We rent small desktop robot arms to training centres and trade shows, where they are bumped, stalled and carried about. We need a gear reducer with a flanged output for their joints, supplied without a motor.

1. Quantity: 1,500 a year.
2. Ratio 30:1, with the output on the motor's axis.
3. Output torque 2.5 N m rated and 6 N m peak. Input speed up to 1,000 rpm, and 3,000 rpm for short moves. It must hold 1.7 kg at 150 mm.
4. The output face must carry 200 N sideways, 150 N toward the motor and a tilting moment of 6 N m, all at once.
5. Backlash at the output: 5 arc minutes at most.
6. Size without motor: 48 mm at most in each direction. Mass: 250 g at most.
7. Motor: NEMA 17 stepper, holding torque 0.4 N m, 22 mm pilot, four M3 holes on a 31 mm square, 5 mm shaft 14 to 25 mm long. Shafts may lie 0.15 mm off the axis.
8. Fixed link: a plate bored 40 mm H7, which slips over the output end, with two opposite M4 screws on a 50 mm circle. At the other diagonal the plate is cut away 5 mm deep.
9. Driven link: six M3 screws on a 20.5 mm circle, reaching 4 mm in, and a 12 mm centring spigot 3 mm long.
10. Our depot must be able to change the motor with hand tools, without uncovering or resetting the gears.
11. Use is indoors, at 5 to 40 °C, in ordinary dust. Grease must not reach the motor.
12. Life: 2,000 hours at rated torque and 1,000 rpm.

---

## What the joint has to carry

Holding 1.7 kg at 150 mm takes 1.7 × 9.81 × 0.15 = 2.5 N m, which is the rated torque. At an assumed efficiency of 70%, the motor must give 2.5 / 30 / 0.7 = 0.12 N m, and 0.29 N m at the peak. The stepper's 0.4 N m could produce 0.4 × 30 × 0.7 = 8.4 N m, so its driver must limit the current to the 6 N m peak.

The side load acts 10.5 mm outside the output bearing's centre. It adds 200 × 0.0105 = 2.1 N m to the 6 N m of tilt, so the bearing sees 8.1 N m.

## Getting 30:1 with little play

| Choice | Option | Result |
|---|---|---|
| Gear | Two-stage planetary | At a 10 mm carrier radius, 5 arc minutes is 0.015 mm, shared by several meshes. Loses. |
| | Cycloidal disc | Output pins on a similar radius share the same 0.015 mm with the lobes. Loses. |
| | **Strain wave** | One mesh at 15 mm radius, whose play is set by choosing the cam. Chosen. |
| Output bearing | Two ball bearings, 20 × 32 × 7 | 14 mm wide instead of 8, so the unit grows to 49.5 mm. Too long. |
| | **One crossed roller bearing, 20 × 36 × 8** | Takes all three loads in 8 mm. Chosen. |
| Cam drive | Cam fixed on the motor shaft | A 0.15 mm offset moves the flanks by about 2 × 0.15 × tan 25° = 0.14 mm. The mesh binds. |
| | **Cam in its own bearing, Oldham coupling** | The gear keeps its centre and stays shut. Chosen. |

An oval cam springs the mouth of a thin cup with 60 teeth into a fixed ring with 62. The ratio is 60 / (62 − 60) = 30, and the output turns against the input.

## A cup that bends twice per turn

The cup has a 28 mm bore and is 17 mm long. The cam moves its wall by 0.42 mm. On the long axis the teeth engage 0.55 mm deep; on the short axis their tips clear by 0.3 mm.

The rim under the teeth is 0.2 mm thick in mid-face. Bending a smooth rim oval costs 210,000 × 0.1 × 3 × 0.42 / 14.1² = 133 MPa, and the tooth roots multiply that. A rim twice as thick would double it. Torque asks little: 6 N m puts 27 MPa of shear in the 0.18 mm tube and 59 MPa in the 0.2 mm diaphragm at 18 mm diameter, where the boss's fillet ends.

The mouth flares, which twists the teeth. They therefore run out to the root circle over the first 2 mm, and the hob sinks 0.05 mm at the mouth and 0.015 mm at the heel.

Six M3 screws clamp the cup to the hub. By friction alone at 0.12, the peak needs 6,000 / (6.25 × 0.12 × 6) = 1.3 kN per screw, which a 12.9 screw gives. Two dowels only clock the pieces.

## Ring teeth in the housing

The teeth are cut in the housing itself. Their blank is turned in the same chucking as the bearing seat, so no ring-to-housing fit can push them off centre. The housing has about 14 cm³ of metal. In steel it would add some 70 g and break the mass limit, so it is 7075 aluminium with hard anodised teeth.

The flanks keep 0.009 mm of play, or 2 arc minutes at 15 mm radius. Cams are sorted by their wave in steps of 0.005 mm to hold that.

## The output bearing and its clamps

With a 28 mm roller circle, the equivalent static load is 200 + 2 × 8.1 / 0.028 + 0.44 × 150 = 845 N. The bearing should bear about 2.4 kN, 2.8 times as much; the supplier's sheet must confirm it.

A lock ring, M37.5 × 0.5, clamps the outer ring. A cap drawn up by an M6 centre screw clamps the inner ring, over a shim graded to the ring's width. The lock ring also overhangs a collar on the hub as a labyrinth.

## Two screw patterns in one corner

The motor's holes lie 21.9 mm from the axis and the link's 25 mm. At 3.1 mm apart, a motor screw's head and an M4 thread cannot share a corner. The motor plate therefore carries the motor's pattern, and the adapter over it has the M4 threads. Two corners join adapter and housing; the other two take the link's screws.

The coupling has 0.3 mm of room all round. The two mounting pilots use up to 0.06 mm of it.

## Pieces and processes

At 1,500 a year, turning and milling from bar need no moulds, and they put the seats that must agree in one chucking.

| Piece | Material | Process |
|---|---|---|
| Housing | 7075-T6 | Turned, milled, teeth broached, anodised |
| Motor plate, motor adapter | 6061-T6 | Turned, milled, anodised |
| Gear cover | 6061-T6 | Turned, anodised |
| Output hub | 42CrMo4 | Turned, tapped, ground, blackened |
| Centre screw | 42CrMo4 | Turned, socket broached, blackened |
| Flexspline (cup) | 42CrMo4, 40 HRC | Turned, hobbed, shot peened |
| Lock ring, bearing cap | C45 | Turned, drilled, blackened |
| Clamp disc | C45 | Turned, drilled, zinc plated |
| Wave cam, coupling hub | C45 | Turned, milled, blackened |
| Coupling disc | Phosphor bronze | Turned, milled |

Bought: the output bearing, a flexible bearing 21 × 28 × 5, a sealed 6702 for the cam, the shim, an O-ring, a lip seal 5 × 10 × 2, dowels and screws. There are no cables. The motor shaft fills the axis, so the arm's own cables pass outside.

## Assembly and motor change

1. Build the hub with dowels, shim, bearing, cap and centre screw; add cup, clamp disc and screws.
2. Bond the flexible bearing on the cam. Pinch the cup oval and ease the cam in.
3. Lower this cartridge into the housing. The sprung cup measures 30.6 mm and passes the 32 mm bore; the bearing is in its seat before the teeth meet. Run in the lock ring.
4. Bond in the gear cover with the cam's bearing while the mesh centres them.
5. Press the lip seal into the motor plate from the motor's side. Add coupling, O-ring, motor plate and adapter, and two corner screws.

To change a motor, the depot takes off the adapter and plate. The cover keeps the gear shut and in mesh. The loose coupling disc must go back with its lug in line with the cam's slot.

## Check against the brief

- **Quantity:** suits bar work; not costed.
- **Ratio and axis:** met, 30:1, coaxial.
- **Torque, speed, payload:** sized for them; to be tested. Holding the payload without current is not met. Bumps are not shown: a blow on the arm must speed up the motor's rotor, whose inertia counts 30² = 900 times at the output, and no current limit caps that. The torque must be worked out from the arm's mass and speed; above 6 N m the joint needs a slipping clutch at the output.
- **Output loads:** to be tested; the bearing has a factor of 2.8 at rest, if the supplier confirms the rating.
- **Backlash:** 2 arc minutes in the teeth, under 4 with the coupling. Warming by 20 K adds about 0.7, as the aluminium ring outgrows the steel cup; to be measured with the motor warm.
- **Size:** met. It is 43.5 mm long and 42.4 mm wide over the corner screws' heads.
- **Mass:** met by estimate. I first allowed 200 g, but the pieces add up to about 225 g, so that is the stated mass.
- **Motor:** met. The shaft's 0.15 mm and the mounting pilots' 0.06 mm stay within the coupling's 0.3 mm of room, and a 25 mm shaft ends 1.6 mm short of the cap.
- **Fixed link:** met; the joining screws stand 4 mm above the flange. The link's own screws may enter 6.3 mm at most, because the adapter is solid behind their threads.
- **Driven link:** met, with 4.5 mm of thread and 3.5 mm of clear recess.
- **Motor change:** met; the teeth stay covered and in mesh, with only the cam's 5.6 mm shaft hole open. The corner screws face the fixed link, so the reducer must come off it first.
- **Dust, grease, temperature:** to be tested. The labyrinth overlaps by only 0.15 mm, with the bearing's seals behind it. Grease can creep along the motor shaft, because the cam's hole is open round it. The motor plate therefore has a lip seal round the shaft's foot, and the coupling can keep its grease. To stay shut on a shaft 0.15 mm off the axis, the free lip must measure less than 5 − 2 × 0.15 = 4.7 mm; the supplier's sheet must confirm it, and the seal must be tested on such a shaft before release. The lip touches 4.3 mm above the motor's face, so any flat on the shaft must start higher. Warming by 20 K opens the aluminium seat round the cam's bearing by about 0.005 mm, so that ring is shut in as well as bonded.
- **Life:** to be tested. 2,000 hours is 120 million cam turns. I estimate a reversed root stress of 405 MPa at rated torque against an endurance of 560 MPa. Full reversals at the peak exceed it, and may be good for only some 400,000. The buyer must say how many turns the cam makes at the peak; each turn bends the cup twice, so above some 200,000 turns the tooth roots must be redrawn for less stress. The flexible bearing's life isn't worked out yet, and its maker must rate it for this duty.

One more weak spot stays open. Ring teeth in aluminium depend on a 25 micron coat, whose wear must be measured over the full life before release. If it wears through, the housing needs a toothed steel ring, within the 25 g left.

## A sagging arm

The gear can be driven backwards and has no brake, so the arm sags without holding current, and its load can come down on a hand. Holding without current is not met. Before release the joint's motor must get a spring-applied brake that holds this load and slips below the gear's peak, both tested at the output, because the gear's friction adds to the brake's hold. Without friction the load needs 2.5 / 30 = 0.083 N m at the motor. If the gear is 70% efficient backwards too, the brake must slip below 6 × 0.7 / 30 = 0.14 N m. Which brake keeps between the two, and whether the joint has room for it behind the motor, has to be worked out with the buyer, who supplies the motor. The model doesn't have this brake.

design.py (build123d, millimetres) builds the pieces and their assembly, and ends with product, the parts list, where each made piece names the folder of its shop programs. Its other words: bodies: what moves as one, the first standing still; joins: how the copies of a body hold; joints: a tree, each at 0 in the pose drawn; flexible: thin and springy; couples: gears, screws, belts and cables; order: each copy with the way it comes from, and how far; show: about six seconds of the product at work; planet: wheels on a carrier; bends: pressed aside as the other moves; part_of: the larger machine; yearly: how many are made in a year; spec: the ratings, loads, sizes and flows of such a product; tools: tool points with their payload.

FILE: design.py
"""Strain wave gearhead, 30:1, with a flange output, for a NEMA 17 stepper motor.

The motor shaft turns an oval cam by an Oldham coupling. Through a flexible ball bearing the cam springs the mouth of a
thin cup (60 teeth) into the housing's ring gear (62 teeth) at two opposite places. One turn of the cam moves the cup
back by two teeth, and the cup's base drives the output hub, which runs in a preloaded crossed roller bearing.
2.5 N m up to 1000 rpm in, 3000 rpm for short moves. The motor's driver must limit its current to the gear's peak of 6 N m.

Fitting a motor (shaft 5 mm, 14 to 25 long): take off the adapter and the motor plate; the gear stays shut behind its cover.
Grease the plate's lip seal, screw the plate to the motor with four ISO 7380 M3 x 6, clamp the coupling hub on the shaft 0.5 above the plate, screw the
adapter on, lay the coupling disc on the hub with its lug in line with the cam's slot, and tighten the corner screws.
"""
import math

from build123d import *


EDGE = 0.2  # broken edges
LEAD = 0.3  # lead-in of seats and pilots
SINK = 0.1  # countersink beyond a thread
PLAY = 0.02  # of a pilot in its bore, and of a bonded seat
MOUNT_PLAY = 0.06  # of the two pilots between motor and gear; the coupling takes it up
DRILL_POINT, FLAT_BOTTOM = 140, 180
PITCH = {2.5: 0.45, 3: 0.5, 4: 0.7, 6: 1.0}  # ISO metric coarse

# Square outline of housing flange and adapter
SIDE = 42
CORNER_D = 55.5
CORNER_PCD, CORNER_M, CORNER_HOLE_D = 50, 4, 4.3
SCREWED_CORNERS = (45, 225)  # these join housing and adapter
FREE_CORNERS = (135, 315)  # these mount the gearhead

# Motor plate, let into the adapter; z = 0 is the motor face
# NEMA 17 face. Its screw heads lie under the M4 corner threads, so the two patterns need a piece each.
MOTOR_PILOT_D, MOTOR_PILOT_DEPTH = 22, 2.3
MOTOR_SQUARE, MOTOR_SHAFT_D = 31, 5
MOTOR_HOLE_D, MOTOR_CBORE_D, MOTOR_CBORE_DEPTH = 3.4, 6, 2
PLATE_H, PLATE_R, PLATE_BORE = 4, 3.8, 8  # the corners are rounded about the motor holes
PLATE_BOSS_H = 1
SHAFT_SEAL_D, SHAFT_SEAL_W = 10, 2  # pressed in from the motor's side, so that the lip runs below a flat on the shaft
RELIEF_D, RELIEF_W, RELIEF_DEPTH = 15.6, 4, 0.4  # clears what turns; the boss's rim stands behind the input bearing's outer ring
PLATE_PCD, PLATE_SCREWS, PLATE_M, PLATE_SCREW_L = 30.5, 4, 2.5, 5

# Motor adapter; z = 0 is the motor face
ADAPTER_H = 11.5
SKIRT_Z = 0.1  # the motor bears on the plate alone
POCKET_R, ADAPTER_BORE = 4, 24
PLATE_HOLE_D, PLATE_CBORE_D, PLATE_CBORE_DEPTH = 2.7, 4.8, 2.6
CORNER_THREAD, CORNER_DRILL = 5.6, 6.7
REGISTER_D, REGISTER_DEPTH = 36, 3.6

# Dowels, ISO 2338 m6
DOWEL_D, DOWEL_L, DOWEL_SLIP_D = 2, 6, 2.05
DOWEL_FREE_D = 2.1  # in cap and cup: their pilots centre them, and the dowels only clock them
DOWEL_IN, DOWEL_DRILL, DOWEL_SLIP_DEPTH = 2.5, 3.3, 4.2
CASE_DOWEL = (18.3, 11.8)

# Housing; z = 0 is the flange's underside
FLANGE_H = 6.3
PILOT_D, PILOT_H = 40, 2.4  # h7, centres the gearhead in its link
BARREL_D, HOUSING_H = 39.8, 31
SPIGOT_D, SPIGOT_H = REGISTER_D - MOUNT_PLAY, 3.5
COVER_SEAT_D, COVER_H = 33, 2
ORING_BORE, ORING_CORD = 37, 1  # squeezed by a quarter, inside all screw holes
GROOVE_D, GROOVE_W, GROOVE_DEPTH = 38.1, 1.5, 0.75
SHOULDER_D = 32  # lets the sprung cup pass
MOUTH_DEPTH, UNDERCUT_D, UNDERCUT_W = 4.4, 37.7, 1.5

# Strain wave gear: 30 input turns to one output turn the other way
MODULE, PRESSURE_ANGLE = 0.5, 25
CUP_TEETH, RING_TEETH = 60, 62
RATIO = CUP_TEETH / (RING_TEETH - CUP_TEETH)
# Over the balls the cup goes out by this on the long axis, and in on the short one. It flares: 0.5 at its mouth, 0.36 where the ring gear ends.
WAVE = 0.42
# Stub teeth on a rim of 0.2
CUP_SHIFT, CUP_THINNING, CUP_ROOT_R, CUP_TIP_D = -0.35, 0.48, 0.2, 29.75
CUP_ROOT_D = MODULE * (CUP_TEETH - 2.5 + 2 * CUP_SHIFT)
# The hob sinks by so much on each side of the balls. That takes out the flare: the flanks bear in mid-face, and the mouth bends more easily.
MOUTH_RELIEF, HEEL_RELIEF = 0.05, 0.015
RING_TIP_D, RING_FACE = 29.5, 5  # over the balls the teeth engage 0.55 on the long axis, and clear 0.3 on the short one
# Diameter and width of a ring gap, over its hard coat. The flanks have 0.009 of play over the balls; cams are sorted by their
# wave in steps of 0.005, and picked to keep that. The backlash is 2 arc minutes, and under 4 with the coupling's play.
RING_GAP = (RING_TIP_D, 0.88), (29.8, 0.655), (30.1, 0.485), (30.9, 0.2)

# Flexspline; z = 0 is its mouth
# Of bar tempered to 40 HRC (1250 MPa, yield 1100), and shot peened
CUP_BORE, CUP_L, CUP_INSET, CUP_HRC = 28, 17, 0.5, 40
CUP_WALL, DIAPHRAGM = 0.18, 0.2
TUBE_D = CUP_BORE + 2 * CUP_WALL
BAND_L, BAND_RAMP = 7.5, 2.5
MOUTH_RAMP = 2  # the flare twists the teeth; they run out to their root circle, and so spare the rim's free edge
CUP_BOSS_D, CUP_BOSS_H = 17, 1
CUP_KNEE_R, CUP_BOSS_R = 0.6, 0.5
CUP_PCD, CUP_SCREWS, CUP_SCREW_ANGLE = 12.5, 6, 30
CUP_M, CUP_SCREW_L, CUP_HOLE_D = 3, 8, 3.2
CUP_DOWEL_PCD = 13.5
DISC_D, DISC_H, DISC_R, DISC_PIN_DEPTH = 18, 2, 0.5, 1.2
DISC_BORE = 6  # a motor shaft of 25 ends in it, 1.6 short of the bearing cap

# Flexible ball bearing 21 x 28 x 5, flush with the cup's mouth
FLEX_BORE, FLEX_W, FLEX_RING = 21, 5, 0.8
FLEX_PITCH_D = (FLEX_BORE + CUP_BORE) / 2
FLEX_BALL_D, FLEX_BALLS = 2.38, 20
FLEX_CAGE_T, FLEX_CAGE_W = 0.8, 3.6

# Wave cam; z = 0 is the oval's lower face
CAM_D = FLEX_BORE - PLAY  # mean diameter of the oval
CAM_LIP_D, CAM_LIP_H = 23, 1
CAM_SHOULDER_D = 16.4

# Oldham coupling inside the cam: the motor shaft may lie 0.2 off the gear's axis and 0.2 along it
COUPLING_D, COUPLING_L, COUPLING_DISC_H = 12, 6.5, 1.5
COUPLING_LIFT, FLOAT = 0.5, 0.3  # room under the hub; room round the coupling and above its disc
CAM_BORE, SHAFT_HOLE_D = COUPLING_D + 2 * FLOAT, MOTOR_SHAFT_D + 2 * FLOAT
SLOT_W, SLOT_L, SLOT_DEPTH = 3, 12.2, 1.8
LUG_W, LUG_L, LUG_H = SLOT_W - 0.03, SLOT_L - 2 * FLOAT, 1.6
SET_M, SET_L, SET_Z, SET_ANGLES = 3, 3, 2.3, (45, 135)

# Sealed bearings: bore, outside, width, and where the faces of inner and outer ring end
# Crossed roller bearing, preloaded by its maker. It bears 2.4 kN or 34 N m at rest: 2.8 times the side load, thrust and a tilt of 6 N m together.
BEARING_BORE, BEARING_D, BEARING_W, ABUTMENT_D, _ = OUTPUT_BEARING = 20, 36, 8, 24, 31
INPUT_BORE, INPUT_D, INPUT_W, *_ = INPUT_BEARING = 15, 21, 4, 16.8, 19.2  # 6702
SEAL_INSET, SEAL_GAP = 0.3, 0.05
JOURNAL_D = BEARING_BORE  # h5: a tight fit would add to the preload
SHIM_BORE, SHIM_H = BEARING_BORE + 0.1, 0.2
CAM_JOURNAL_D = INPUT_BORE - PLAY
INPUT_SEAT_D = INPUT_D + PLAY

# Gear cover; z = 0 is the floor of its bearing seat
COVER_D = COVER_SEAT_D - PLAY
COVER_BOSS_D, COVER_BOSS_L, COVER_BORE, COVER_LIP_H = 23.5, 3.8, 19.6, 0.8

# Output hub; z = 0 is its inner end
OUTPUT_D, HUB_H = 25, 14.5
COLLAR_D, COLLAR_Z, COLLAR_H = 26.8, 10.2, 0.8
ABUTMENT_H = 0.4  # clears the bearing's seal
NECK_D, NECK_W = 19.6, 1  # run-out for the grinding wheel
OUTPUT_PCD, OUTPUT_HOLES, OUTPUT_M, OUTPUT_ANGLE = 20.5, 6, 3, -3
OUTPUT_THREAD, OUTPUT_DRILL = 4.5, 5.3
RECESS_D, RECESS_DEPTH = 12, 7.5  # H7, centres the driven link
HUB_BORE = 8
CUP_THREAD, CUP_DRILL = 4.5, 5.4

# Centre screw; z = 0 is the underside of its head
CENTRE_HEAD_D, CENTRE_HEAD_H = 11.8, 4
CENTRE_M, CENTRE_L = 6, 9
CENTRE_NECK_D, CENTRE_NECK_L = 4.7, 2
SOCKET_AF, SOCKET_PILOT_D, SOCKET_ANGLE = 6.05, 6.2, 5  # for a 6 mm key, ISO 2936
SOCKET_DEPTH, SOCKET_DRILL = 2.3, 2.7

# Bearing cap; z = 0 is the face on the hub
CAP_H, CAP_BOSS_H, CAP_PILOT_H = 1.5, 5.5, 0.9
CAP_PILOT_D = HUB_BORE - PLAY

# Lock ring; z = 0 is the face on the bearing
LOCK_M, LOCK_PITCH, LOCK_H = 37.5, 0.5, 5.4  # thread and thickness
LOCK_BORE, LOCK_ANGLE = 26.5, -12.5
LOCK_NOSE_D, LOCK_NOSE_H = 35.8, 2  # reaches into the bearing's seat
LOCK_STEP_H = 2.4  # clears the bearing's seal
MAZE_D, MAZE_H = 27.6, 3.4  # labyrinth over the hub's collar
SPANNER_D, SPANNER_PCD, SPANNER_DEPTH = 3.3, 32.5, 2.2  # for a pin spanner

# Screws; a head is diameter, height, key
CORNER_HEAD = (7, 2.8, 3)  # DIN 6912, without the pilot hole in its socket
WASHER_BORE, WASHER_D, WASHER_H, WASHER_GAP = 4.1, 7, 1.2, 0.4  # DIN 7980
CUP_HEAD, PLATE_HEAD = (5.5, 3, 2.5), (4.5, 2.5, 2)  # ISO 4762
CORNER_SCREW_L = 12

# Heights above the motor face
HOUSING_Z = ADAPTER_H
CAM_Z = CUP_Z = HOUSING_Z - SPIGOT_H + COVER_H + CUP_INSET
COVER_Z = CAM_Z - CUP_INSET - COVER_LIP_H
INPUT_Z = COVER_Z - INPUT_W
PLATE_TOP = PLATE_H + PLATE_BOSS_H
COUPLING_Z = PLATE_TOP + COUPLING_LIFT
COUPLING_DISC_Z = COUPLING_Z + COUPLING_L
HUB_Z = CUP_Z + CUP_L + CAP_H
DISC_Z = CUP_Z + CUP_L - CUP_BOSS_H - DISC_H
LOCK_Z = HUB_Z + BEARING_W
FACE_Z = HUB_Z + HUB_H

# Steps inside the pieces, each from its own z = 0
PLATE_BOSS_D = ADAPTER_BORE - MOUNT_PLAY
REGISTER_FLOOR = ADAPTER_H - REGISTER_DEPTH
TEETH_FOOT = COVER_H - SPIGOT_H
TEETH_TOP = TEETH_FOOT + RING_FACE
SEAT_FLOOR = HUB_Z - HOUSING_Z
MOUTH_FLOOR = HOUSING_H - MOUTH_DEPTH
PILOT_TOP = FLANGE_H + PILOT_H
BARREL_FOOT = PILOT_TOP + (PILOT_D - BARREL_D) / 2
COVER_BACK = COVER_LIP_H - COVER_H
JOURNAL_L = BEARING_W + SHIM_H
ABUTMENT_TOP = JOURNAL_L + ABUTMENT_H
COLLAR_TOP = COLLAR_Z + COLLAR_H
RECESS_FLOOR = HUB_H - RECESS_DEPTH
CUP_FLOOR = CUP_L - CUP_BOSS_H
CUP_BACK = CUP_FLOOR + DIAPHRAGM
BALL_Z = FLEX_W / 2
MESH_L = RING_FACE - CUP_INSET
CAP_TIP = -CAP_H - CAP_PILOT_H
CAM_TOP = FLEX_W + CAM_LIP_H
CAM_SHOULDER_H = CAM_Z - COVER_Z
CAM_END = -CAM_SHOULDER_H - INPUT_W
CAM_FLOOR = COUPLING_DISC_Z + COUPLING_DISC_H + FLOAT - CAM_Z

UP = (Align.CENTER, Align.CENTER, Align.MIN)
DOWN = (Align.CENTER, Align.CENTER, Align.MAX)
FLIP = (180, 0, 0)


def polar(d, angle):
    """The point at that angle on a circle of diameter d."""
    return d / 2 * math.cos(math.radians(angle)), d / 2 * math.sin(math.radians(angle))


def circle_of(d, count, start=0):
    return [polar(d, start + k * 360 / count) for k in range(count)]


SCREWED_HOLES = [polar(CORNER_PCD, a) for a in SCREWED_CORNERS]
MOUNT_HOLES = [polar(CORNER_PCD, a) for a in FREE_CORNERS]
MOTOR_HOLES = circle_of(MOTOR_SQUARE * math.sqrt(2), 4, 45)
PLATE_PATTERN = circle_of(PLATE_PCD, PLATE_SCREWS)
OUTPUT_PATTERN = circle_of(OUTPUT_PCD, OUTPUT_HOLES)
CUP_PATTERN = circle_of(CUP_PCD, CUP_SCREWS, CUP_SCREW_ANGLE)
CUP_DOWELS = circle_of(CUP_DOWEL_PCD, 2)
SPANNER_HOLES = circle_of(SPANNER_PCD, 2)


# Sketches and features that several pieces share


def half_section(*corners):
    """The sketch of a turned piece, from (diameter, z) corners."""
    with BuildSketch(Plane.XZ) as sketch:
        with BuildLine():
            Polyline([(d / 2, z) for d, z in corners], close=True)
        make_face()
    return sketch.sketch


def rims(part, *corners):
    """The round edges about the axis at these (diameter, z) corners."""
    return [e for e in part.edges().filter_by(GeomType.CIRCLE) for d, z in corners
            if abs(e.radius - d / 2) < 1e-4 and (e.arc_center - Vector(0, 0, z)).length < 1e-4]


def at(points, z):
    return [(x, y, z) for x, y in points]


def point_of(d):
    """The length of a drill's point."""
    return d / 2 / math.tan(math.radians(DRILL_POINT / 2))


def drilled(d, depth):
    """A blind hole down from z = 0, with its lead-in and drill point."""
    with BuildPart() as hole:
        revolve(half_section((0, 0), (d + 2 * LEAD, 0), (d, -LEAD), (d, -depth), (0, -depth - point_of(d))), Axis.Z)
    return hole.part


def tapped(m, thread_depth, drill_depth, flat=False):
    """A blind tapped hole down from z = 0; a flat bottom spares a thin floor."""
    core = m - PITCH[m]
    with BuildPart() as hole:
        revolve(half_section((0, 0), (m + 2 * SINK, 0), (m, -SINK), (m, -thread_depth), (core, -thread_depth), (core, -drill_depth),
                             (0, -drill_depth - (0 if flat else point_of(core)))), Axis.Z)
    return hole.part


def square_outline():
    with BuildSketch() as sketch:
        Rectangle(SIDE, SIDE)
        Circle(CORNER_D / 2, mode=Mode.INTERSECT)
    return sketch.sketch


def motor_outline(r):
    """A square with its corners rounded about the motor's holes."""
    with BuildSketch() as sketch:
        RectangleRounded(MOTOR_SQUARE + 2 * r, MOTOR_SQUARE + 2 * r, r)
    return sketch.sketch


def oval(d):
    """A ring of diameter d as the cam bends it, long axis along x."""
    with BuildSketch() as sketch:
        Ellipse(d / 2 + WAVE, d / 2 - WAVE)
    return sketch.sketch


def ring_teeth():
    """The outline of the ring gear's bore: straight flanks with relieved tips, a gap on +x."""
    corners = [(d, -width) for d, width in RING_GAP] + list(reversed(RING_GAP))
    return [polar(d, k * 360 / RING_TEETH + math.degrees(width / d)) for k in range(RING_TEETH) for d, width in corners]


def cup_gap(sink=0):
    """One involute tooth gap of the flexspline, on +x, with the hob sunk by so much."""
    pitch_d, pressure, root_d = MODULE * CUP_TEETH, math.radians(PRESSURE_ANGLE), CUP_ROOT_D - 2 * sink
    width = MODULE * math.pi / 2 + 2 * (sink - MODULE * CUP_SHIFT) * math.tan(pressure) + CUP_THINNING

    def half_angle(d):
        roll = math.acos(pitch_d * math.cos(pressure) / d)
        return math.degrees(width / pitch_d + math.tan(roll) - roll - math.tan(pressure) + pressure)

    flank = root_d, (root_d + CUP_TIP_D) / 2, CUP_TIP_D + SINK
    left, right = ([polar(d, side * half_angle(d)) for d in flank] for side in (1, -1))
    with BuildSketch() as sketch:
        with BuildLine():
            ThreePointArc(left)
            Line(left[-1], right[-1])
            ThreePointArc(right)
            Line(right[0], left[0])
        make_face()
        fillet(sketch.vertices().sort_by(Axis.X)[:2], CUP_ROOT_R)
    return sketch.sketch


def cup_groove():
    """A tooth gap along the whole band, relieved on each side of the balls."""
    stations = (0, MOUTH_RELIEF), (BALL_Z, 0), (MESH_L, HEEL_RELIEF), (BAND_L + BAND_RAMP, HEEL_RELIEF)
    with BuildPart() as groove:
        loft([Pos(0, 0, z) * cup_gap(sink) for z, sink in stations], ruled=True)
    return groove.part


def set_screw_plane(angle, d):
    """On the coupling hub at diameter d, looking outward."""
    return Plane((*polar(d, angle), SET_Z), z_dir=(*polar(2, angle), 0))


# Made pieces


def make_motor_plate():
    with BuildPart() as plate:
        extrude(motor_outline(PLATE_R), PLATE_H)
        chamfer(plate.edges().filter_by(Plane.XY), EDGE)
        Cylinder(PLATE_BOSS_D / 2, PLATE_TOP, align=UP)
        Cylinder(MOTOR_PILOT_D / 2, MOTOR_PILOT_DEPTH, align=UP, mode=Mode.SUBTRACT)
        Cylinder(SHAFT_SEAL_D / 2, MOTOR_PILOT_DEPTH + SHAFT_SEAL_W, align=UP, mode=Mode.SUBTRACT)
        Hole(PLATE_BORE / 2)
        chamfer(rims(plate, (MOTOR_PILOT_D, 0), (SHAFT_SEAL_D, MOTOR_PILOT_DEPTH), (PLATE_BOSS_D, PLATE_TOP)), LEAD)
        with BuildSketch(Plane.XY.offset(PLATE_TOP)):
            Circle((RELIEF_D + RELIEF_W) / 2)
            Circle((RELIEF_D - RELIEF_W) / 2, mode=Mode.SUBTRACT)
        extrude(amount=-RELIEF_DEPTH, mode=Mode.SUBTRACT)
        # The four motor screws, like the motor, are the user's
        with Locations(at(MOTOR_HOLES, PLATE_H)):
            CounterBoreHole(MOTOR_HOLE_D / 2, MOTOR_CBORE_D / 2, MOTOR_CBORE_DEPTH)
        with Locations(at(PLATE_PATTERN, PLATE_H)):
            CounterSinkHole(PLATE_M / 2, PLATE_M / 2 + SINK, counter_sink_angle=90)
    return plate.part


def make_motor_adapter():
    with BuildPart() as adapter:
        with BuildSketch(Plane.XY.offset(SKIRT_Z)):
            add(square_outline())
        extrude(amount=ADAPTER_H - SKIRT_Z)
        chamfer(adapter.edges().filter_by(Plane.XY), EDGE)
        # Pocket that clocks the motor plate, bore for its boss, and register for the housing's spigot
        extrude(motor_outline(POCKET_R), PLATE_H, mode=Mode.SUBTRACT)
        chamfer(adapter.faces().sort_by(Axis.Z)[0].inner_wires()[0].edges(), LEAD)
        Hole(ADAPTER_BORE / 2)
        with Locations((0, 0, ADAPTER_H)):
            Hole(REGISTER_D / 2, REGISTER_DEPTH)
        chamfer(rims(adapter, (ADAPTER_BORE, PLATE_H), (REGISTER_D, ADAPTER_H)), LEAD)
        with Locations(at(PLATE_PATTERN, REGISTER_FLOOR)):
            CounterBoreHole(PLATE_HOLE_D / 2, PLATE_CBORE_D / 2, PLATE_CBORE_DEPTH)
        with Locations(at(SCREWED_HOLES, ADAPTER_H)):
            add(tapped(CORNER_M, CORNER_THREAD, CORNER_DRILL, flat=True), mode=Mode.SUBTRACT)
        with Locations((*CASE_DOWEL, ADAPTER_H)):
            add(drilled(DOWEL_D, DOWEL_DRILL), mode=Mode.SUBTRACT)
    return adapter.part


def make_gear_cover():
    """Shuts the gear and carries the cam's bearing, so that the wave generator stays in mesh while a motor is fitted."""
    with BuildPart() as cover:
        # The lip lies on the gear's side, and takes the generator's thrust toward the cup's base
        revolve(half_section((INPUT_SEAT_D, -COVER_BOSS_L), (COVER_BOSS_D, -COVER_BOSS_L), (COVER_BOSS_D, COVER_BACK), (COVER_D, COVER_BACK),
                             (COVER_D, COVER_LIP_H), (COVER_BORE, COVER_LIP_H), (COVER_BORE, 0), (INPUT_SEAT_D, 0)), Axis.Z)
        chamfer(rims(cover, (COVER_D, COVER_LIP_H), (INPUT_SEAT_D, -COVER_BOSS_L), (COVER_BOSS_D, -COVER_BOSS_L)), LEAD)
    return cover.part


def make_housing():
    with BuildPart() as housing:
        extrude(square_outline(), FLANGE_H)
        chamfer(housing.edges().filter_by(Plane.XY), EDGE)
        revolve(half_section((0, -SPIGOT_H), (SPIGOT_D, -SPIGOT_H), (SPIGOT_D, FLANGE_H), (PILOT_D, FLANGE_H), (PILOT_D, PILOT_TOP),
                             (BARREL_D, BARREL_FOOT), (BARREL_D, HOUSING_H), (0, HOUSING_H)), Axis.Z)
        # Cover seat, ring gear blank, room for the cup, bearing seat (H7), and the lock ring's thread with its undercut
        revolve(half_section((0, -SPIGOT_H), (COVER_SEAT_D, -SPIGOT_H), (COVER_SEAT_D, TEETH_FOOT), (RING_TIP_D, TEETH_FOOT),
                             (RING_TIP_D, TEETH_TOP), (SHOULDER_D, TEETH_TOP), (SHOULDER_D, SEAT_FLOOR), (BEARING_D, SEAT_FLOOR),
                             (BEARING_D, MOUTH_FLOOR), (UNDERCUT_D, MOUTH_FLOOR), (UNDERCUT_D, MOUTH_FLOOR + UNDERCUT_W),
                             (LOCK_M, MOUTH_FLOOR + UNDERCUT_W), (LOCK_M, HOUSING_H), (0, HOUSING_H)), Axis.Z, mode=Mode.SUBTRACT)
        chamfer(rims(housing, (SPIGOT_D, -SPIGOT_H), (COVER_SEAT_D, -SPIGOT_H), (RING_TIP_D, TEETH_TOP), (BEARING_D, MOUTH_FLOOR)), LEAD)
        chamfer(rims(housing, (BARREL_D, HOUSING_H), (LOCK_M, HOUSING_H)), EDGE)
        # The circular spline is cut in the housing itself, as is usual at this size, and hard anodised to 400 HV
        with BuildSketch(Plane.XY.offset(TEETH_FOOT)):
            Polygon(ring_teeth(), align=None)
        extrude(amount=RING_FACE, mode=Mode.SUBTRACT)
        with BuildSketch():
            Circle((GROOVE_D + GROOVE_W) / 2)
            Circle((GROOVE_D - GROOVE_W) / 2, mode=Mode.SUBTRACT)
        extrude(amount=GROOVE_DEPTH, mode=Mode.SUBTRACT)
        with Locations(at(SCREWED_HOLES, FLANGE_H)):
            Hole(CORNER_HOLE_D / 2)
        with Locations(at(MOUNT_HOLES, FLANGE_H)):
            CounterSinkHole(CORNER_M / 2, CORNER_M / 2 + SINK, counter_sink_angle=90)
        with Locations(CASE_DOWEL):
            add(drilled(DOWEL_SLIP_D, DOWEL_SLIP_DEPTH), rotation=FLIP, mode=Mode.SUBTRACT)
    return housing.part


def make_output_hub():
    with BuildPart() as hub:
        revolve(half_section((HUB_BORE, 0), (JOURNAL_D, 0), (JOURNAL_D, JOURNAL_L - NECK_W), (NECK_D, JOURNAL_L - NECK_W), (NECK_D, JOURNAL_L),
                             (ABUTMENT_D, JOURNAL_L), (ABUTMENT_D, ABUTMENT_TOP), (OUTPUT_D, ABUTMENT_TOP), (OUTPUT_D, COLLAR_Z),
                             (COLLAR_D, COLLAR_Z), (COLLAR_D, COLLAR_TOP), (OUTPUT_D, COLLAR_TOP), (OUTPUT_D, HUB_H),
                             (RECESS_D, HUB_H), (RECESS_D, RECESS_FLOOR), (HUB_BORE, RECESS_FLOOR)), Axis.Z)
        chamfer(rims(hub, (HUB_BORE, 0), (JOURNAL_D, 0), (RECESS_D, HUB_H)), LEAD)
        chamfer(rims(hub, (OUTPUT_D, HUB_H)), EDGE)
        with Locations(at(OUTPUT_PATTERN, HUB_H)):
            add(tapped(OUTPUT_M, OUTPUT_THREAD, OUTPUT_DRILL, flat=True), mode=Mode.SUBTRACT)
        with Locations(CUP_PATTERN):
            add(tapped(CUP_M, CUP_THREAD, CUP_DRILL), rotation=FLIP, mode=Mode.SUBTRACT)
        with Locations(CUP_DOWELS):
            add(drilled(DOWEL_D, DOWEL_DRILL), rotation=FLIP, mode=Mode.SUBTRACT)
    return hub.part


def make_lock_ring():
    with BuildPart() as ring:
        revolve(half_section((SHOULDER_D, 0), (LOCK_NOSE_D, 0), (LOCK_NOSE_D, LOCK_NOSE_H), (LOCK_M, LOCK_NOSE_H), (LOCK_M, LOCK_H),
                             (LOCK_BORE, LOCK_H), (LOCK_BORE, MAZE_H), (MAZE_D, MAZE_H), (MAZE_D, LOCK_STEP_H), (SHOULDER_D, LOCK_STEP_H)), Axis.Z)
        chamfer(rims(ring, (LOCK_NOSE_D, 0), (LOCK_M, LOCK_NOSE_H), (LOCK_M, LOCK_H)), LEAD)
        chamfer(rims(ring, (LOCK_BORE, LOCK_H)), EDGE)
        with Locations(at(SPANNER_HOLES, LOCK_H)):
            Hole(SPANNER_D / 2, SPANNER_DEPTH)
    return ring.part


def make_centre_screw():
    """Draws the bearing cap onto the hub; its socket holds the hub while the cup screws are tightened."""
    with BuildPart() as screw:
        revolve(half_section((0, -CENTRE_L), (CENTRE_M, -CENTRE_L), (CENTRE_M, -CENTRE_NECK_L), (CENTRE_NECK_D, -CENTRE_NECK_L),
                             (CENTRE_NECK_D, 0), (CENTRE_HEAD_D, 0), (CENTRE_HEAD_D, CENTRE_HEAD_H), (0, CENTRE_HEAD_H)), Axis.Z)
        with Locations((0, 0, CENTRE_HEAD_H)):
            Hole(SOCKET_PILOT_D / 2, SOCKET_DRILL)
        chamfer(rims(screw, (CENTRE_M, -CENTRE_L)), (CENTRE_M - CENTRE_NECK_D) / 2)
        chamfer(rims(screw, (CENTRE_HEAD_D, CENTRE_HEAD_H), (SOCKET_PILOT_D, CENTRE_HEAD_H)), EDGE)
        with BuildSketch(Plane.XY.offset(CENTRE_HEAD_H)):
            RegularPolygon(SOCKET_AF / 2, 6, major_radius=False)
        extrude(amount=-SOCKET_DEPTH, mode=Mode.SUBTRACT)
    return screw.part


def make_bearing_cap():
    """Clamps the output bearing's inner ring, and centres the cup on the hub."""
    with BuildPart() as cap:
        revolve(half_section((CENTRE_M, CAP_TIP), (CAP_PILOT_D, CAP_TIP), (CAP_PILOT_D, -CAP_H), (ABUTMENT_D, -CAP_H), (ABUTMENT_D, 0),
                             (CAP_PILOT_D, 0), (CAP_PILOT_D, CAP_BOSS_H), (CENTRE_M, CAP_BOSS_H)), Axis.Z)
        chamfer(rims(cap, (CAP_PILOT_D, CAP_TIP), (CAP_PILOT_D, CAP_BOSS_H), (ABUTMENT_D, -CAP_H)), LEAD)
        with Locations(CUP_PATTERN):
            Hole(CUP_HOLE_D / 2)
        with Locations(CUP_DOWELS):
            Hole(DOWEL_FREE_D / 2)
    return cap.part


def make_flexspline():
    """Round, as it is made and as it lies free."""
    with BuildPart() as cup:
        revolve(half_section((CUP_BORE, 0), (CUP_ROOT_D, 0), (CUP_TIP_D, MOUTH_RAMP), (CUP_TIP_D, BAND_L), (TUBE_D, BAND_L + BAND_RAMP),
                             (TUBE_D, CUP_BACK), (CUP_BOSS_D, CUP_BACK), (CUP_BOSS_D, CUP_L), (HUB_BORE, CUP_L), (HUB_BORE, CUP_FLOOR),
                             (CUP_BORE, CUP_FLOOR)), Axis.Z)
        fillet(rims(cup, (CUP_BORE, CUP_FLOOR)), CUP_KNEE_R)
        fillet(rims(cup, (TUBE_D, CUP_BACK)), CUP_KNEE_R + CUP_WALL)
        fillet(rims(cup, (CUP_BOSS_D, CUP_BACK)), CUP_BOSS_R)
        chamfer(rims(cup, (HUB_BORE, CUP_L)), SINK)
        with PolarLocations(0, CUP_TEETH):
            add(cup_groove(), mode=Mode.SUBTRACT)
        with Locations(at(CUP_PATTERN, CUP_L)):
            Hole(CUP_HOLE_D / 2)
        with Locations(at(CUP_DOWELS, CUP_L)):
            Hole(DOWEL_FREE_D / 2)
    return cup.part


def make_clamp_disc():
    with BuildPart() as disc:
        Cylinder(DISC_D / 2, DISC_H, align=UP)
        fillet(rims(disc, (DISC_D, DISC_H)), DISC_R)  # the diaphragm flexes over this edge
        chamfer(rims(disc, (DISC_D, 0)), EDGE)
        Hole(DISC_BORE / 2)
        with Locations(at(CUP_PATTERN, DISC_H)):
            Hole(CUP_HOLE_D / 2)
        with Locations(at(CUP_DOWELS, DISC_H)):
            Hole(DOWEL_SLIP_D / 2, DISC_PIN_DEPTH)
    return disc.part


def make_wave_cam():
    with BuildPart() as cam:
        extrude(oval(CAM_D), FLEX_W)
        chamfer(cam.edges().sort_by(Axis.Z)[0], LEAD)
        # The lip takes the bearing's thrust toward the cup's base
        with Locations((0, 0, FLEX_W)):
            Cylinder(CAM_LIP_D / 2, CAM_LIP_H, align=UP)
        revolve(half_section((0, 0), (CAM_SHOULDER_D, 0), (CAM_SHOULDER_D, -CAM_SHOULDER_H), (CAM_JOURNAL_D, -CAM_SHOULDER_H),
                             (CAM_JOURNAL_D, CAM_END), (0, CAM_END)), Axis.Z)
        # Room for the coupling; the motor shaft passes without touching
        with Locations((0, 0, CAM_END)):
            Hole(CAM_BORE / 2, CAM_FLOOR - CAM_END)
        Hole(SHAFT_HOLE_D / 2)
        chamfer(rims(cam, (CAM_BORE, CAM_END), (CAM_JOURNAL_D, CAM_END), (CAM_LIP_D, CAM_TOP)), LEAD)
        # The coupling's slot lies on the long axis, and clocks the cam while the gear is put together
        with BuildSketch(Plane.XY.offset(CAM_FLOOR)):
            SlotOverall(SLOT_L, SLOT_W)
        extrude(amount=SLOT_DEPTH, mode=Mode.SUBTRACT)
    return cam.part


def make_coupling_hub():
    with BuildPart() as hub:
        Cylinder(COUPLING_D / 2, COUPLING_L, align=UP)
        Hole(MOTOR_SHAFT_D / 2)  # H7, for the NEMA 17 shaft
        chamfer(rims(hub, (MOTOR_SHAFT_D, 0), (COUPLING_D, 0), (COUPLING_D, COUPLING_L)), LEAD)
        with Locations((0, 0, COUPLING_L)):
            Box(SLOT_W, COUPLING_D, SLOT_DEPTH, align=DOWN, mode=Mode.SUBTRACT)
        with Locations([set_screw_plane(a, 0) for a in SET_ANGLES]):
            Cylinder(SET_M / 2, COUPLING_D, align=UP, mode=Mode.SUBTRACT)
    return hub.part


def make_coupling_disc():
    """One lug slides in the cam's slot, the other, square to it, in the hub's."""
    with BuildPart() as disc:
        Cylinder(COUPLING_D / 2, COUPLING_DISC_H, align=UP)
        with BuildSketch(Plane.XY.offset(COUPLING_DISC_H)):
            SlotOverall(LUG_L, LUG_W)
        extrude(amount=LUG_H)
        with BuildSketch():
            SlotOverall(LUG_L, LUG_W, rotation=90)
        extrude(amount=-LUG_H)
        ends = disc.edges().filter_by(Plane.XY).group_by(Axis.Z)
        chamfer(ends[0] + ends[-1], LEAD)
        Hole(SHAFT_HOLE_D / 2)
    return disc.part


# Bought parts


def flex_ring(bore):
    """A ring of the flexible bearing as it sits on the cam. The outer one stands WAVE into the free cup's wall, which it presses on."""
    with BuildPart() as ring:
        extrude(oval(bore + 2 * FLEX_RING), FLEX_W)
        extrude(oval(bore), FLEX_W, mode=Mode.SUBTRACT)
        chamfer(ring.edges().filter_by(GeomType.ELLIPSE), LEAD)
        with BuildSketch(Plane.XZ):
            with Locations((FLEX_PITCH_D / 2 + WAVE, BALL_Z)):
                Circle((FLEX_BALL_D + PLAY) / 2)
        sweep(path=Pos(0, 0, BALL_Z) * oval(FLEX_PITCH_D).edge(), is_frenet=True, mode=Mode.SUBTRACT)
    return ring.part


def make_flex_inner_ring():
    return flex_ring(FLEX_BORE)


def make_flex_outer_ring():
    return flex_ring(CUP_BORE - 2 * FLEX_RING)


def make_flex_balls():
    with BuildPart() as balls:
        with BuildSketch(Plane.XY.offset(BALL_Z)):
            add(oval(FLEX_PITCH_D + FLEX_CAGE_T))
            add(oval(FLEX_PITCH_D - FLEX_CAGE_T), mode=Mode.SUBTRACT)
        extrude(amount=FLEX_CAGE_W / 2, both=True)
        with Locations([(x * (FLEX_PITCH_D / 2 + WAVE), y * (FLEX_PITCH_D / 2 - WAVE), BALL_Z) for x, y in circle_of(2, FLEX_BALLS)]):
            Sphere(FLEX_BALL_D / 2)
    return balls.part


def inner_ring(bore, d, width, inner_face_d, outer_face_d):
    with BuildPart() as ring:
        Cylinder(inner_face_d / 2, width, align=UP)
        Hole(bore / 2)
        chamfer(rims(ring, (bore, 0), (bore, width)), EDGE)
    return ring.part


def outer_ring(bore, d, width, inner_face_d, outer_face_d):
    lip_d, top = inner_face_d + 2 * SEAL_GAP, width - SEAL_INSET
    with BuildPart() as ring:
        revolve(half_section((outer_face_d, 0), (d, 0), (d, width), (outer_face_d, width), (outer_face_d, top), (lip_d, top),
                             (lip_d, SEAL_INSET), (outer_face_d, SEAL_INSET)), Axis.Z)
        chamfer(rims(ring, (d, 0), (d, width)), EDGE)
    return ring.part


def cap_screw(m, length, head):
    head_d, head_h, key = head
    with BuildPart() as screw:
        Cylinder(head_d / 2, head_h, align=UP)
        fillet(rims(screw, (head_d, head_h)), m / 8)
        chamfer(rims(screw, (head_d, 0)), EDGE)
        Cylinder(m / 2, length, align=DOWN)
        chamfer(rims(screw, (m, -length)), m / 8)
        with BuildSketch(Plane.XY.offset(head_h)):
            RegularPolygon(key / 2, 6, major_radius=False)
        extrude(amount=-0.55 * m, mode=Mode.SUBTRACT)
        with Locations((0, 0, head_h)):
            Cone(0.45 * key, 0.62 * key, 0.17 * key, align=DOWN, mode=Mode.SUBTRACT)
    return screw.part


def set_screw(m, length):
    with BuildPart() as screw:
        Cylinder(m / 2, length, align=DOWN)
        chamfer(rims(screw, (m, -length)), m / 8)
        with BuildSketch():
            RegularPolygon(m / 4, 6, major_radius=False)
        extrude(amount=-0.4 * length, mode=Mode.SUBTRACT)
    return screw.part


def make_spring_washer():
    """Pressed flat under its screw."""
    with BuildPart() as washer:
        Cylinder(WASHER_D / 2, WASHER_H, align=UP)
        chamfer(washer.edges().filter_by(GeomType.CIRCLE), EDGE)
        Hole(WASHER_BORE / 2)
        Box(WASHER_D, WASHER_GAP, WASHER_H, align=(Align.MIN, Align.CENTER, Align.MIN), mode=Mode.SUBTRACT)
    return washer.part


def make_shim():
    """Chosen from graded thicknesses, so that the inner ring stands 0.01 proud of the hub's end and the cap clamps it."""
    with BuildPart() as shim:
        Cylinder(ABUTMENT_D / 2, SHIM_H, align=UP)
        Hole(SHIM_BORE / 2)
    return shim.part


def make_dowel():
    with BuildPart() as dowel:
        Cylinder(DOWEL_D / 2, DOWEL_L, align=UP)
        chamfer(dowel.edges().filter_by(GeomType.CIRCLE), EDGE)
    return dowel.part


def make_shaft_seal():
    """With its lip as it lies on the motor shaft, toward the grease."""
    with BuildPart() as seal:
        revolve(half_section((SHAFT_HOLE_D, 0), (SHAFT_SEAL_D, 0), (SHAFT_SEAL_D, SHAFT_SEAL_W), (PLATE_BORE, SHAFT_SEAL_W),
                             ((PLATE_BORE + SHAFT_HOLE_D) / 2, SHAFT_SEAL_W / 2), (SHAFT_HOLE_D, SHAFT_SEAL_W),
                             (MOTOR_SHAFT_D, SHAFT_SEAL_W)), Axis.Z)
    return seal.part


def make_o_ring():
    # Its free, round section; the adapter presses it flat into the groove
    with BuildPart() as ring:
        Torus((ORING_BORE + ORING_CORD) / 2, ORING_CORD / 2)
    return ring.part

if __name__ == "__main__":
    output, generator, coupling = Rot(0, 0, OUTPUT_ANGLE), Pos(0, 0, CAM_Z), Pos(0, 0, COUPLING_Z)
    flange_top = HOUSING_Z + FLANGE_H
    corner_screw, washer, dowel = cap_screw(CORNER_M, CORNER_SCREW_L, CORNER_HEAD), make_spring_washer(), make_dowel()
    cup_screw, plate_screw = cap_screw(CUP_M, CUP_SCREW_L, CUP_HEAD), cap_screw(PLATE_M, PLATE_SCREW_L, PLATE_HEAD)
    shaft_screw = set_screw(SET_M, SET_L)
    assembly = Compound(children=[
        Location((0, 0, 0)) * make_motor_plate(),  # Motor plate-1
        Location((0, 0, 0)) * make_motor_adapter(),  # Motor adapter-1
        Location((0, 0, HOUSING_Z)) * make_housing(),  # Housing-1
        Location((0, 0, COVER_Z)) * make_gear_cover(),  # Gear cover-1
        Location((0, 0, LOCK_Z), LOCK_ANGLE) * make_lock_ring(),  # Lock ring-1
        Location((0, 0, HUB_Z), OUTPUT_ANGLE) * make_output_hub(),  # Output hub-1
        Location((0, 0, HUB_Z + RECESS_FLOOR), SOCKET_ANGLE) * make_centre_screw(),  # Centre screw-1
        Location((0, 0, HUB_Z), OUTPUT_ANGLE) * make_bearing_cap(),  # Bearing cap-1
        Location((0, 0, HUB_Z + BEARING_W)) * make_shim(),  # Shim-1
        Location((0, 0, CUP_Z), OUTPUT_ANGLE) * make_flexspline(),  # Flexspline-1
        Location((0, 0, DISC_Z), OUTPUT_ANGLE) * make_clamp_disc(),  # Clamp disc-1
        generator * make_wave_cam(),  # Wave cam-1
        Location((0, 0, COUPLING_DISC_Z)) * make_coupling_disc(),  # Coupling disc-1
        coupling * make_coupling_hub(),  # Coupling hub-1
        generator * make_flex_inner_ring(),  # Flexible bearing inner ring-1
        generator * make_flex_balls(),  # Flexible bearing balls-1
        generator * make_flex_outer_ring(),  # Flexible bearing outer ring-1
        Location((0, 0, INPUT_Z)) * inner_ring(*INPUT_BEARING),  # Input bearing inner ring-1
        Location((0, 0, INPUT_Z)) * outer_ring(*INPUT_BEARING),  # Input bearing outer ring-1
        Location((0, 0, HUB_Z)) * inner_ring(*OUTPUT_BEARING),  # Output bearing inner ring-1
        Location((0, 0, HUB_Z)) * outer_ring(*OUTPUT_BEARING),  # Output bearing outer ring-1
        *[output * Location((x, y, DISC_Z), FLIP) * cup_screw for x, y in CUP_PATTERN],  # Cup screw
        *[output * Pos(x, y, HUB_Z + DOWEL_IN - DOWEL_L) * dowel for x, y in CUP_DOWELS],  # Dowel
        Location((*CASE_DOWEL, ADAPTER_H - DOWEL_IN)) * dowel,  # Dowel-3
        *[coupling * set_screw_plane(a, MOTOR_SHAFT_D + 2 * SET_L).location * shaft_screw for a in SET_ANGLES],  # Set screw
        *[Pos(x, y, REGISTER_FLOOR - PLATE_CBORE_DEPTH) * plate_screw for x, y in PLATE_PATTERN],  # Plate screw
        *[Location((*polar(CORNER_PCD, a), flange_top), a + 180) * washer for a in SCREWED_CORNERS],  # Spring washer
        *[Pos(x, y, flange_top + WASHER_H) * corner_screw for x, y in SCREWED_HOLES],  # Corner screw
        Location((0, 0, HOUSING_Z + GROOVE_DEPTH / 2)) * make_o_ring(),  # O-ring-1
        Location((0, 0, MOTOR_PILOT_DEPTH)) * make_shaft_seal(),  # Shaft seal-1
    ])


def copies(name, count):
    return [f"{name}-{k + 1}" for k in range(count)]


def thread(male, d, pitch, z0, z1):
    return {"male": male, "d": d, "pitch": pitch, "from": [0, 0, z0], "to": [0, 0, z1]}


def bearing_part(name, grams):
    return {"bought": name, "material": "bearing steel 100Cr6", "finish": "steel", "grams": grams}


ABOVE, BELOW = [0, 0, 1], [0, 0, -1]
FLEX_NAME = "flexible ball bearing 21x28x5"
OUTPUT_NAME = "crossed roller bearing CRBH208 UU T1 20x36x8, sealed and preloaded"
INPUT_NAME = "ball bearing 6702-2RS 15x21x4"
CORNER_NAME = "low head cap screw DIN 6912 M4x12 with captive spring washer"
FLEX_BEARING = ["Flexible bearing inner ring-1", "Flexible bearing balls-1", "Flexible bearing outer ring-1"]

product = {
    "name": "Strain wave gearhead 42 mm, 30:1, flange output",
    "yearly": 1500,
    "part_of": "robot joint with a NEMA 17 stepper motor",
    "pieces": {
        "Motor plate": {"folder": "motor_plate", "material": "aluminium 6061-T6", "finish": "aluminium"},
        "Gear cover": {"folder": "gear_cover", "material": "aluminium 6061-T6", "finish": "aluminium"},
        "Motor adapter": {"folder": "motor_adapter", "material": "aluminium 6061-T6", "finish": "aluminium"},
        "Housing": {"folder": "housing", "material": "aluminium 7075-T6", "finish": "aluminium",
                    "threads": [thread(False, LOCK_M, LOCK_PITCH, HOUSING_H, MOUTH_FLOOR + UNDERCUT_W)]},
        "Lock ring": {"folder": "lock_ring", "material": "steel C45", "finish": "blackened steel",
                      "threads": [thread(True, LOCK_M, LOCK_PITCH, LOCK_NOSE_H, LOCK_H)]},
        "Output hub": {"folder": "output_hub", "material": "alloy steel 42CrMo4", "finish": "blackened steel"},
        "Centre screw": {"folder": "centre_screw", "material": "alloy steel 42CrMo4", "finish": "blackened steel",
                         "threads": [thread(True, CENTRE_M, PITCH[CENTRE_M], -CENTRE_NECK_L, -CENTRE_L)]},
        "Bearing cap": {"folder": "bearing_cap", "material": "steel C45", "finish": "blackened steel",
                        "threads": [thread(False, CENTRE_M, PITCH[CENTRE_M], CAP_BOSS_H, CAP_TIP)]},
        "Flexspline": {"folder": "flexspline", "material": "alloy steel 42CrMo4", "finish": "steel", "flexible": True},
        "Clamp disc": {"folder": "clamp_disc", "material": "steel C45", "finish": "zinc steel"},
        "Wave cam": {"folder": "wave_cam", "material": "steel C45", "finish": "blackened steel"},
        "Coupling hub": {"folder": "coupling_hub", "material": "steel C45", "finish": "blackened steel"},
        "Coupling disc": {"folder": "coupling_disc", "material": "phosphor bronze", "finish": "bronze"},
        "Flexible bearing inner ring": bearing_part(FLEX_NAME, 1.9),
        "Flexible bearing balls": bearing_part(FLEX_NAME, 1.3),
        "Flexible bearing outer ring": bearing_part(FLEX_NAME, 2.4),
        "Input bearing inner ring": bearing_part(INPUT_NAME, 1.3),
        "Input bearing outer ring": bearing_part(INPUT_NAME, 2.3),
        "Output bearing inner ring": bearing_part(OUTPUT_NAME, 9),
        "Output bearing outer ring": bearing_part(OUTPUT_NAME, 31),
        "Shim": {"bought": "precision shim ring 20x24x0.2", "material": "spring steel", "finish": "steel", "grams": 0.2},
        "Cup screw": {"bought": "ISO4762 M3x8", "finish": "blackened steel"},
        "Corner screw": {"bought": CORNER_NAME, "material": "bolt steel 23MnB4", "finish": "blackened steel", "grams": 1.8,
                         "threads": [thread(True, CORNER_M, PITCH[CORNER_M], 0, -CORNER_SCREW_L)]},
        "Spring washer": {"bought": CORNER_NAME, "material": "spring steel", "finish": "blackened steel", "grams": 0.2},
        "Set screw": {"bought": "ISO4026 M3x3", "finish": "blackened steel"},
        "Plate screw": {"bought": "ISO4762 M2.5x5", "finish": "blackened steel"},
        "Dowel": {"bought": "ISO2338 2x6"},
        "O-ring": {"bought": "ORING 37x1", "material": "rubber NBR", "finish": "black rubber"},
        "Shaft seal": {"bought": "lip seal 5x10x2", "material": "rubber NBR", "finish": "black rubber", "grams": 0.3},
    },
    "bodies": {
        "case": ["Motor adapter-1", "Housing-1"],
        "output": ["Output hub-1", "Centre screw-1", "Bearing cap-1", "Shim-1", "Flexspline-1", "Clamp disc-1",
                   "Output bearing inner ring-1", *copies("Cup screw", CUP_SCREWS), *copies("Dowel", 2)],
        # The flexible bearing's oval shape goes round with the cam, while its outer ring turns with the cup and its balls at half speed
        "wave generator": ["Wave cam-1", *FLEX_BEARING, "Input bearing inner ring-1", "Coupling disc-1", "Coupling hub-1", *copies("Set screw", 2)],
    },
    "joins": [
        # These rings are too thin for a tight fit: each goes against a shoulder, with oil-proof retaining compound
        ["Flexible bearing inner ring-1", "Wave cam-1", "glue"],
        ["Input bearing inner ring-1", "Wave cam-1", "glue"],
        # Warmth strains this bond of steel in aluminium, so the ring is also shut in between the cover's lip and the motor plate
        ["Input bearing outer ring-1", "Gear cover-1", "glue"],
        # A tight fit would spread the ring gear. The compound seals the grease in, and the adapter stands behind the cover.
        ["Gear cover-1", "Housing-1", "glue"],
        # Light fits (m6 in H7) that only locate: the dowels are shut in at both ends
        *[[dowel, "Output hub-1", "press"] for dowel in copies("Dowel", 2)],
        ["Dowel-3", "Motor adapter-1", "press"],
        ["Shaft seal-1", "Motor plate-1", "press"],
    ],
    # Both axes are endless. The gearhead is sold without a motor, so it has no drives, cables or boards.
    "joints": [
        {"name": "input", "type": "hinge", "on": "case", "moves": "wave generator", "at": [0, 0, INPUT_Z + INPUT_W / 2], "axis": ABOVE},
        {"name": "output", "type": "hinge", "on": "case", "moves": "output", "at": [0, 0, HUB_Z + BEARING_W / 2], "axis": ABOVE},
    ],
    # The cup's teeth roll in the fixed ring gear, with the wave generator as their carrier
    "couples": [{"follows": "output", "drive": "input", "ratio": -1 / RATIO, "planet": True, "between": ["Flexspline-1", "Housing-1"]}],
    "bends": [["Flexspline-1", "Flexible bearing outer ring-1"]],
    # The payload that the rated torque holds on a link of 150 mm; that link is the user's, and its tilting moment stands under the loads
    "tools": [{"on": "Output hub-1", "at": [0, 0, FACE_Z], "payload_kg": 1.7}],
    # Teeth, cup bore, flexible bearing and coupling get 1.5 g of synthetic grease.
    # Lock ring, centre screw and cup screws get thread locker; set screws and plate screws get it when the motor is fitted.
    "order": [
        {"put": ["Housing-1"]},
        {"group": "cartridge", "steps": [
            {"put": ["Output hub-1"]},
            {"put": copies("Dowel", 2), "from": BELOW, "travel": 10},
            {"put": ["Shim-1"], "from": BELOW, "travel": 20},
            {"put": ["Output bearing inner ring-1", "Output bearing outer ring-1"], "from": BELOW, "travel": 20},
            {"put": ["Bearing cap-1"], "from": BELOW, "travel": 15},
            {"put": ["Centre screw-1"], "from": ABOVE, "travel": 20},
            {"put": ["Flexspline-1"], "from": BELOW, "travel": 15},
            {"put": ["Clamp disc-1"], "from": BELOW, "travel": 25},
            {"put": copies("Cup screw", CUP_SCREWS), "from": BELOW, "travel": 30},
            {"group": "generator", "steps": [
                {"put": ["Wave cam-1"]},
                {"put": FLEX_BEARING, "from": BELOW, "travel": 15},
            ]},
            # The cup stands in the open: one gripper pinches it oval, the other holds the cam by its slot, and stops 0.5 short
            {"put": ["@generator"], "from": BELOW, "travel": 15},
        ]},
        # The output bearing is in its seat before the teeth meet, so they can only mesh evenly; the cam is turned until they drop in
        {"put": ["@cartridge"], "from": ABOVE, "travel": 42},
        {"put": ["Lock ring-1"], "from": ABOVE, "travel": 15},
        {"group": "cover", "steps": [
            {"put": ["Gear cover-1"]},
            {"put": ["Input bearing inner ring-1", "Input bearing outer ring-1"], "from": BELOW, "travel": 10},
        ]},
        # Its bearing slides up the cam's journal and pushes the generator home; the mesh centres cam and cover while the compound is wet
        {"put": ["@cover"], "from": BELOW, "travel": 12},
        {"put": ["Coupling disc-1"], "from": BELOW, "travel": 18},
        {"group": "coupling", "steps": [
            {"put": ["Coupling hub-1"]},
            *[{"put": [f"Set screw-{k + 1}"], "from": [*polar(2, a), 0], "travel": 10} for k, a in enumerate(SET_ANGLES)],
        ]},
        {"put": ["@coupling"], "from": BELOW, "travel": 15},
        {"put": ["O-ring-1"], "from": BELOW, "travel": 15},
        {"group": "motor mount", "steps": [
            {"put": ["Motor plate-1"]},
            {"put": ["Shaft seal-1"], "from": BELOW, "travel": 10},
            {"put": ["Motor adapter-1"], "from": ABOVE, "travel": 12},
            {"put": copies("Plate screw", PLATE_SCREWS), "from": ABOVE, "travel": 15},
            {"put": ["Dowel-3"], "from": ABOVE, "travel": 10},
        ]},
        {"put": ["@motor mount"], "from": BELOW, "travel": 15},
        *[{"put": list(pair), "from": ABOVE, "travel": 40} for pair in zip(copies("Corner screw", 2), copies("Spring washer", 2))],
    ],
    "show": [{"move": {"input": -180 * RATIO}, "seconds": 3.5}, {"move": {"input": -180 * RATIO}, "seconds": 0.5},
             {"move": {"input": -90 * RATIO}, "seconds": 2}],
    "spec": {
        "size": [SIDE, SIDE, FACE_Z],
        "grams": 225,
        "mates": [["Motor plate-1", "NEMA 17"], ["Output hub-1", f"PCD {OUTPUT_PCD}"], ["Housing-1", f"PCD {CORNER_PCD}"]],
        # One input turn; both figures are torques in N mm, the rated output and a NEMA 17 motor's holding torque
        "work": [{"drive": "input", "by": "motor", "out": "output", "travel": 360 / RATIO, "newtons": 2500, "rated": 400}],
        "loads": [{"joint": "output", "newton_metres": 6},
                  {"on": "Output hub-1", "newtons": 200, "way": [1, 0, 0], "at": [0, 0, FACE_Z]},
                  {"on": "Output hub-1", "newtons": 150, "way": BELOW, "at": [0, 0, FACE_Z]},
                  {"on": "Output hub-1", "newtons": 40, "way": BELOW, "at": [150, 0, FACE_Z]}],  # a tilt of 6 N m
    },
}
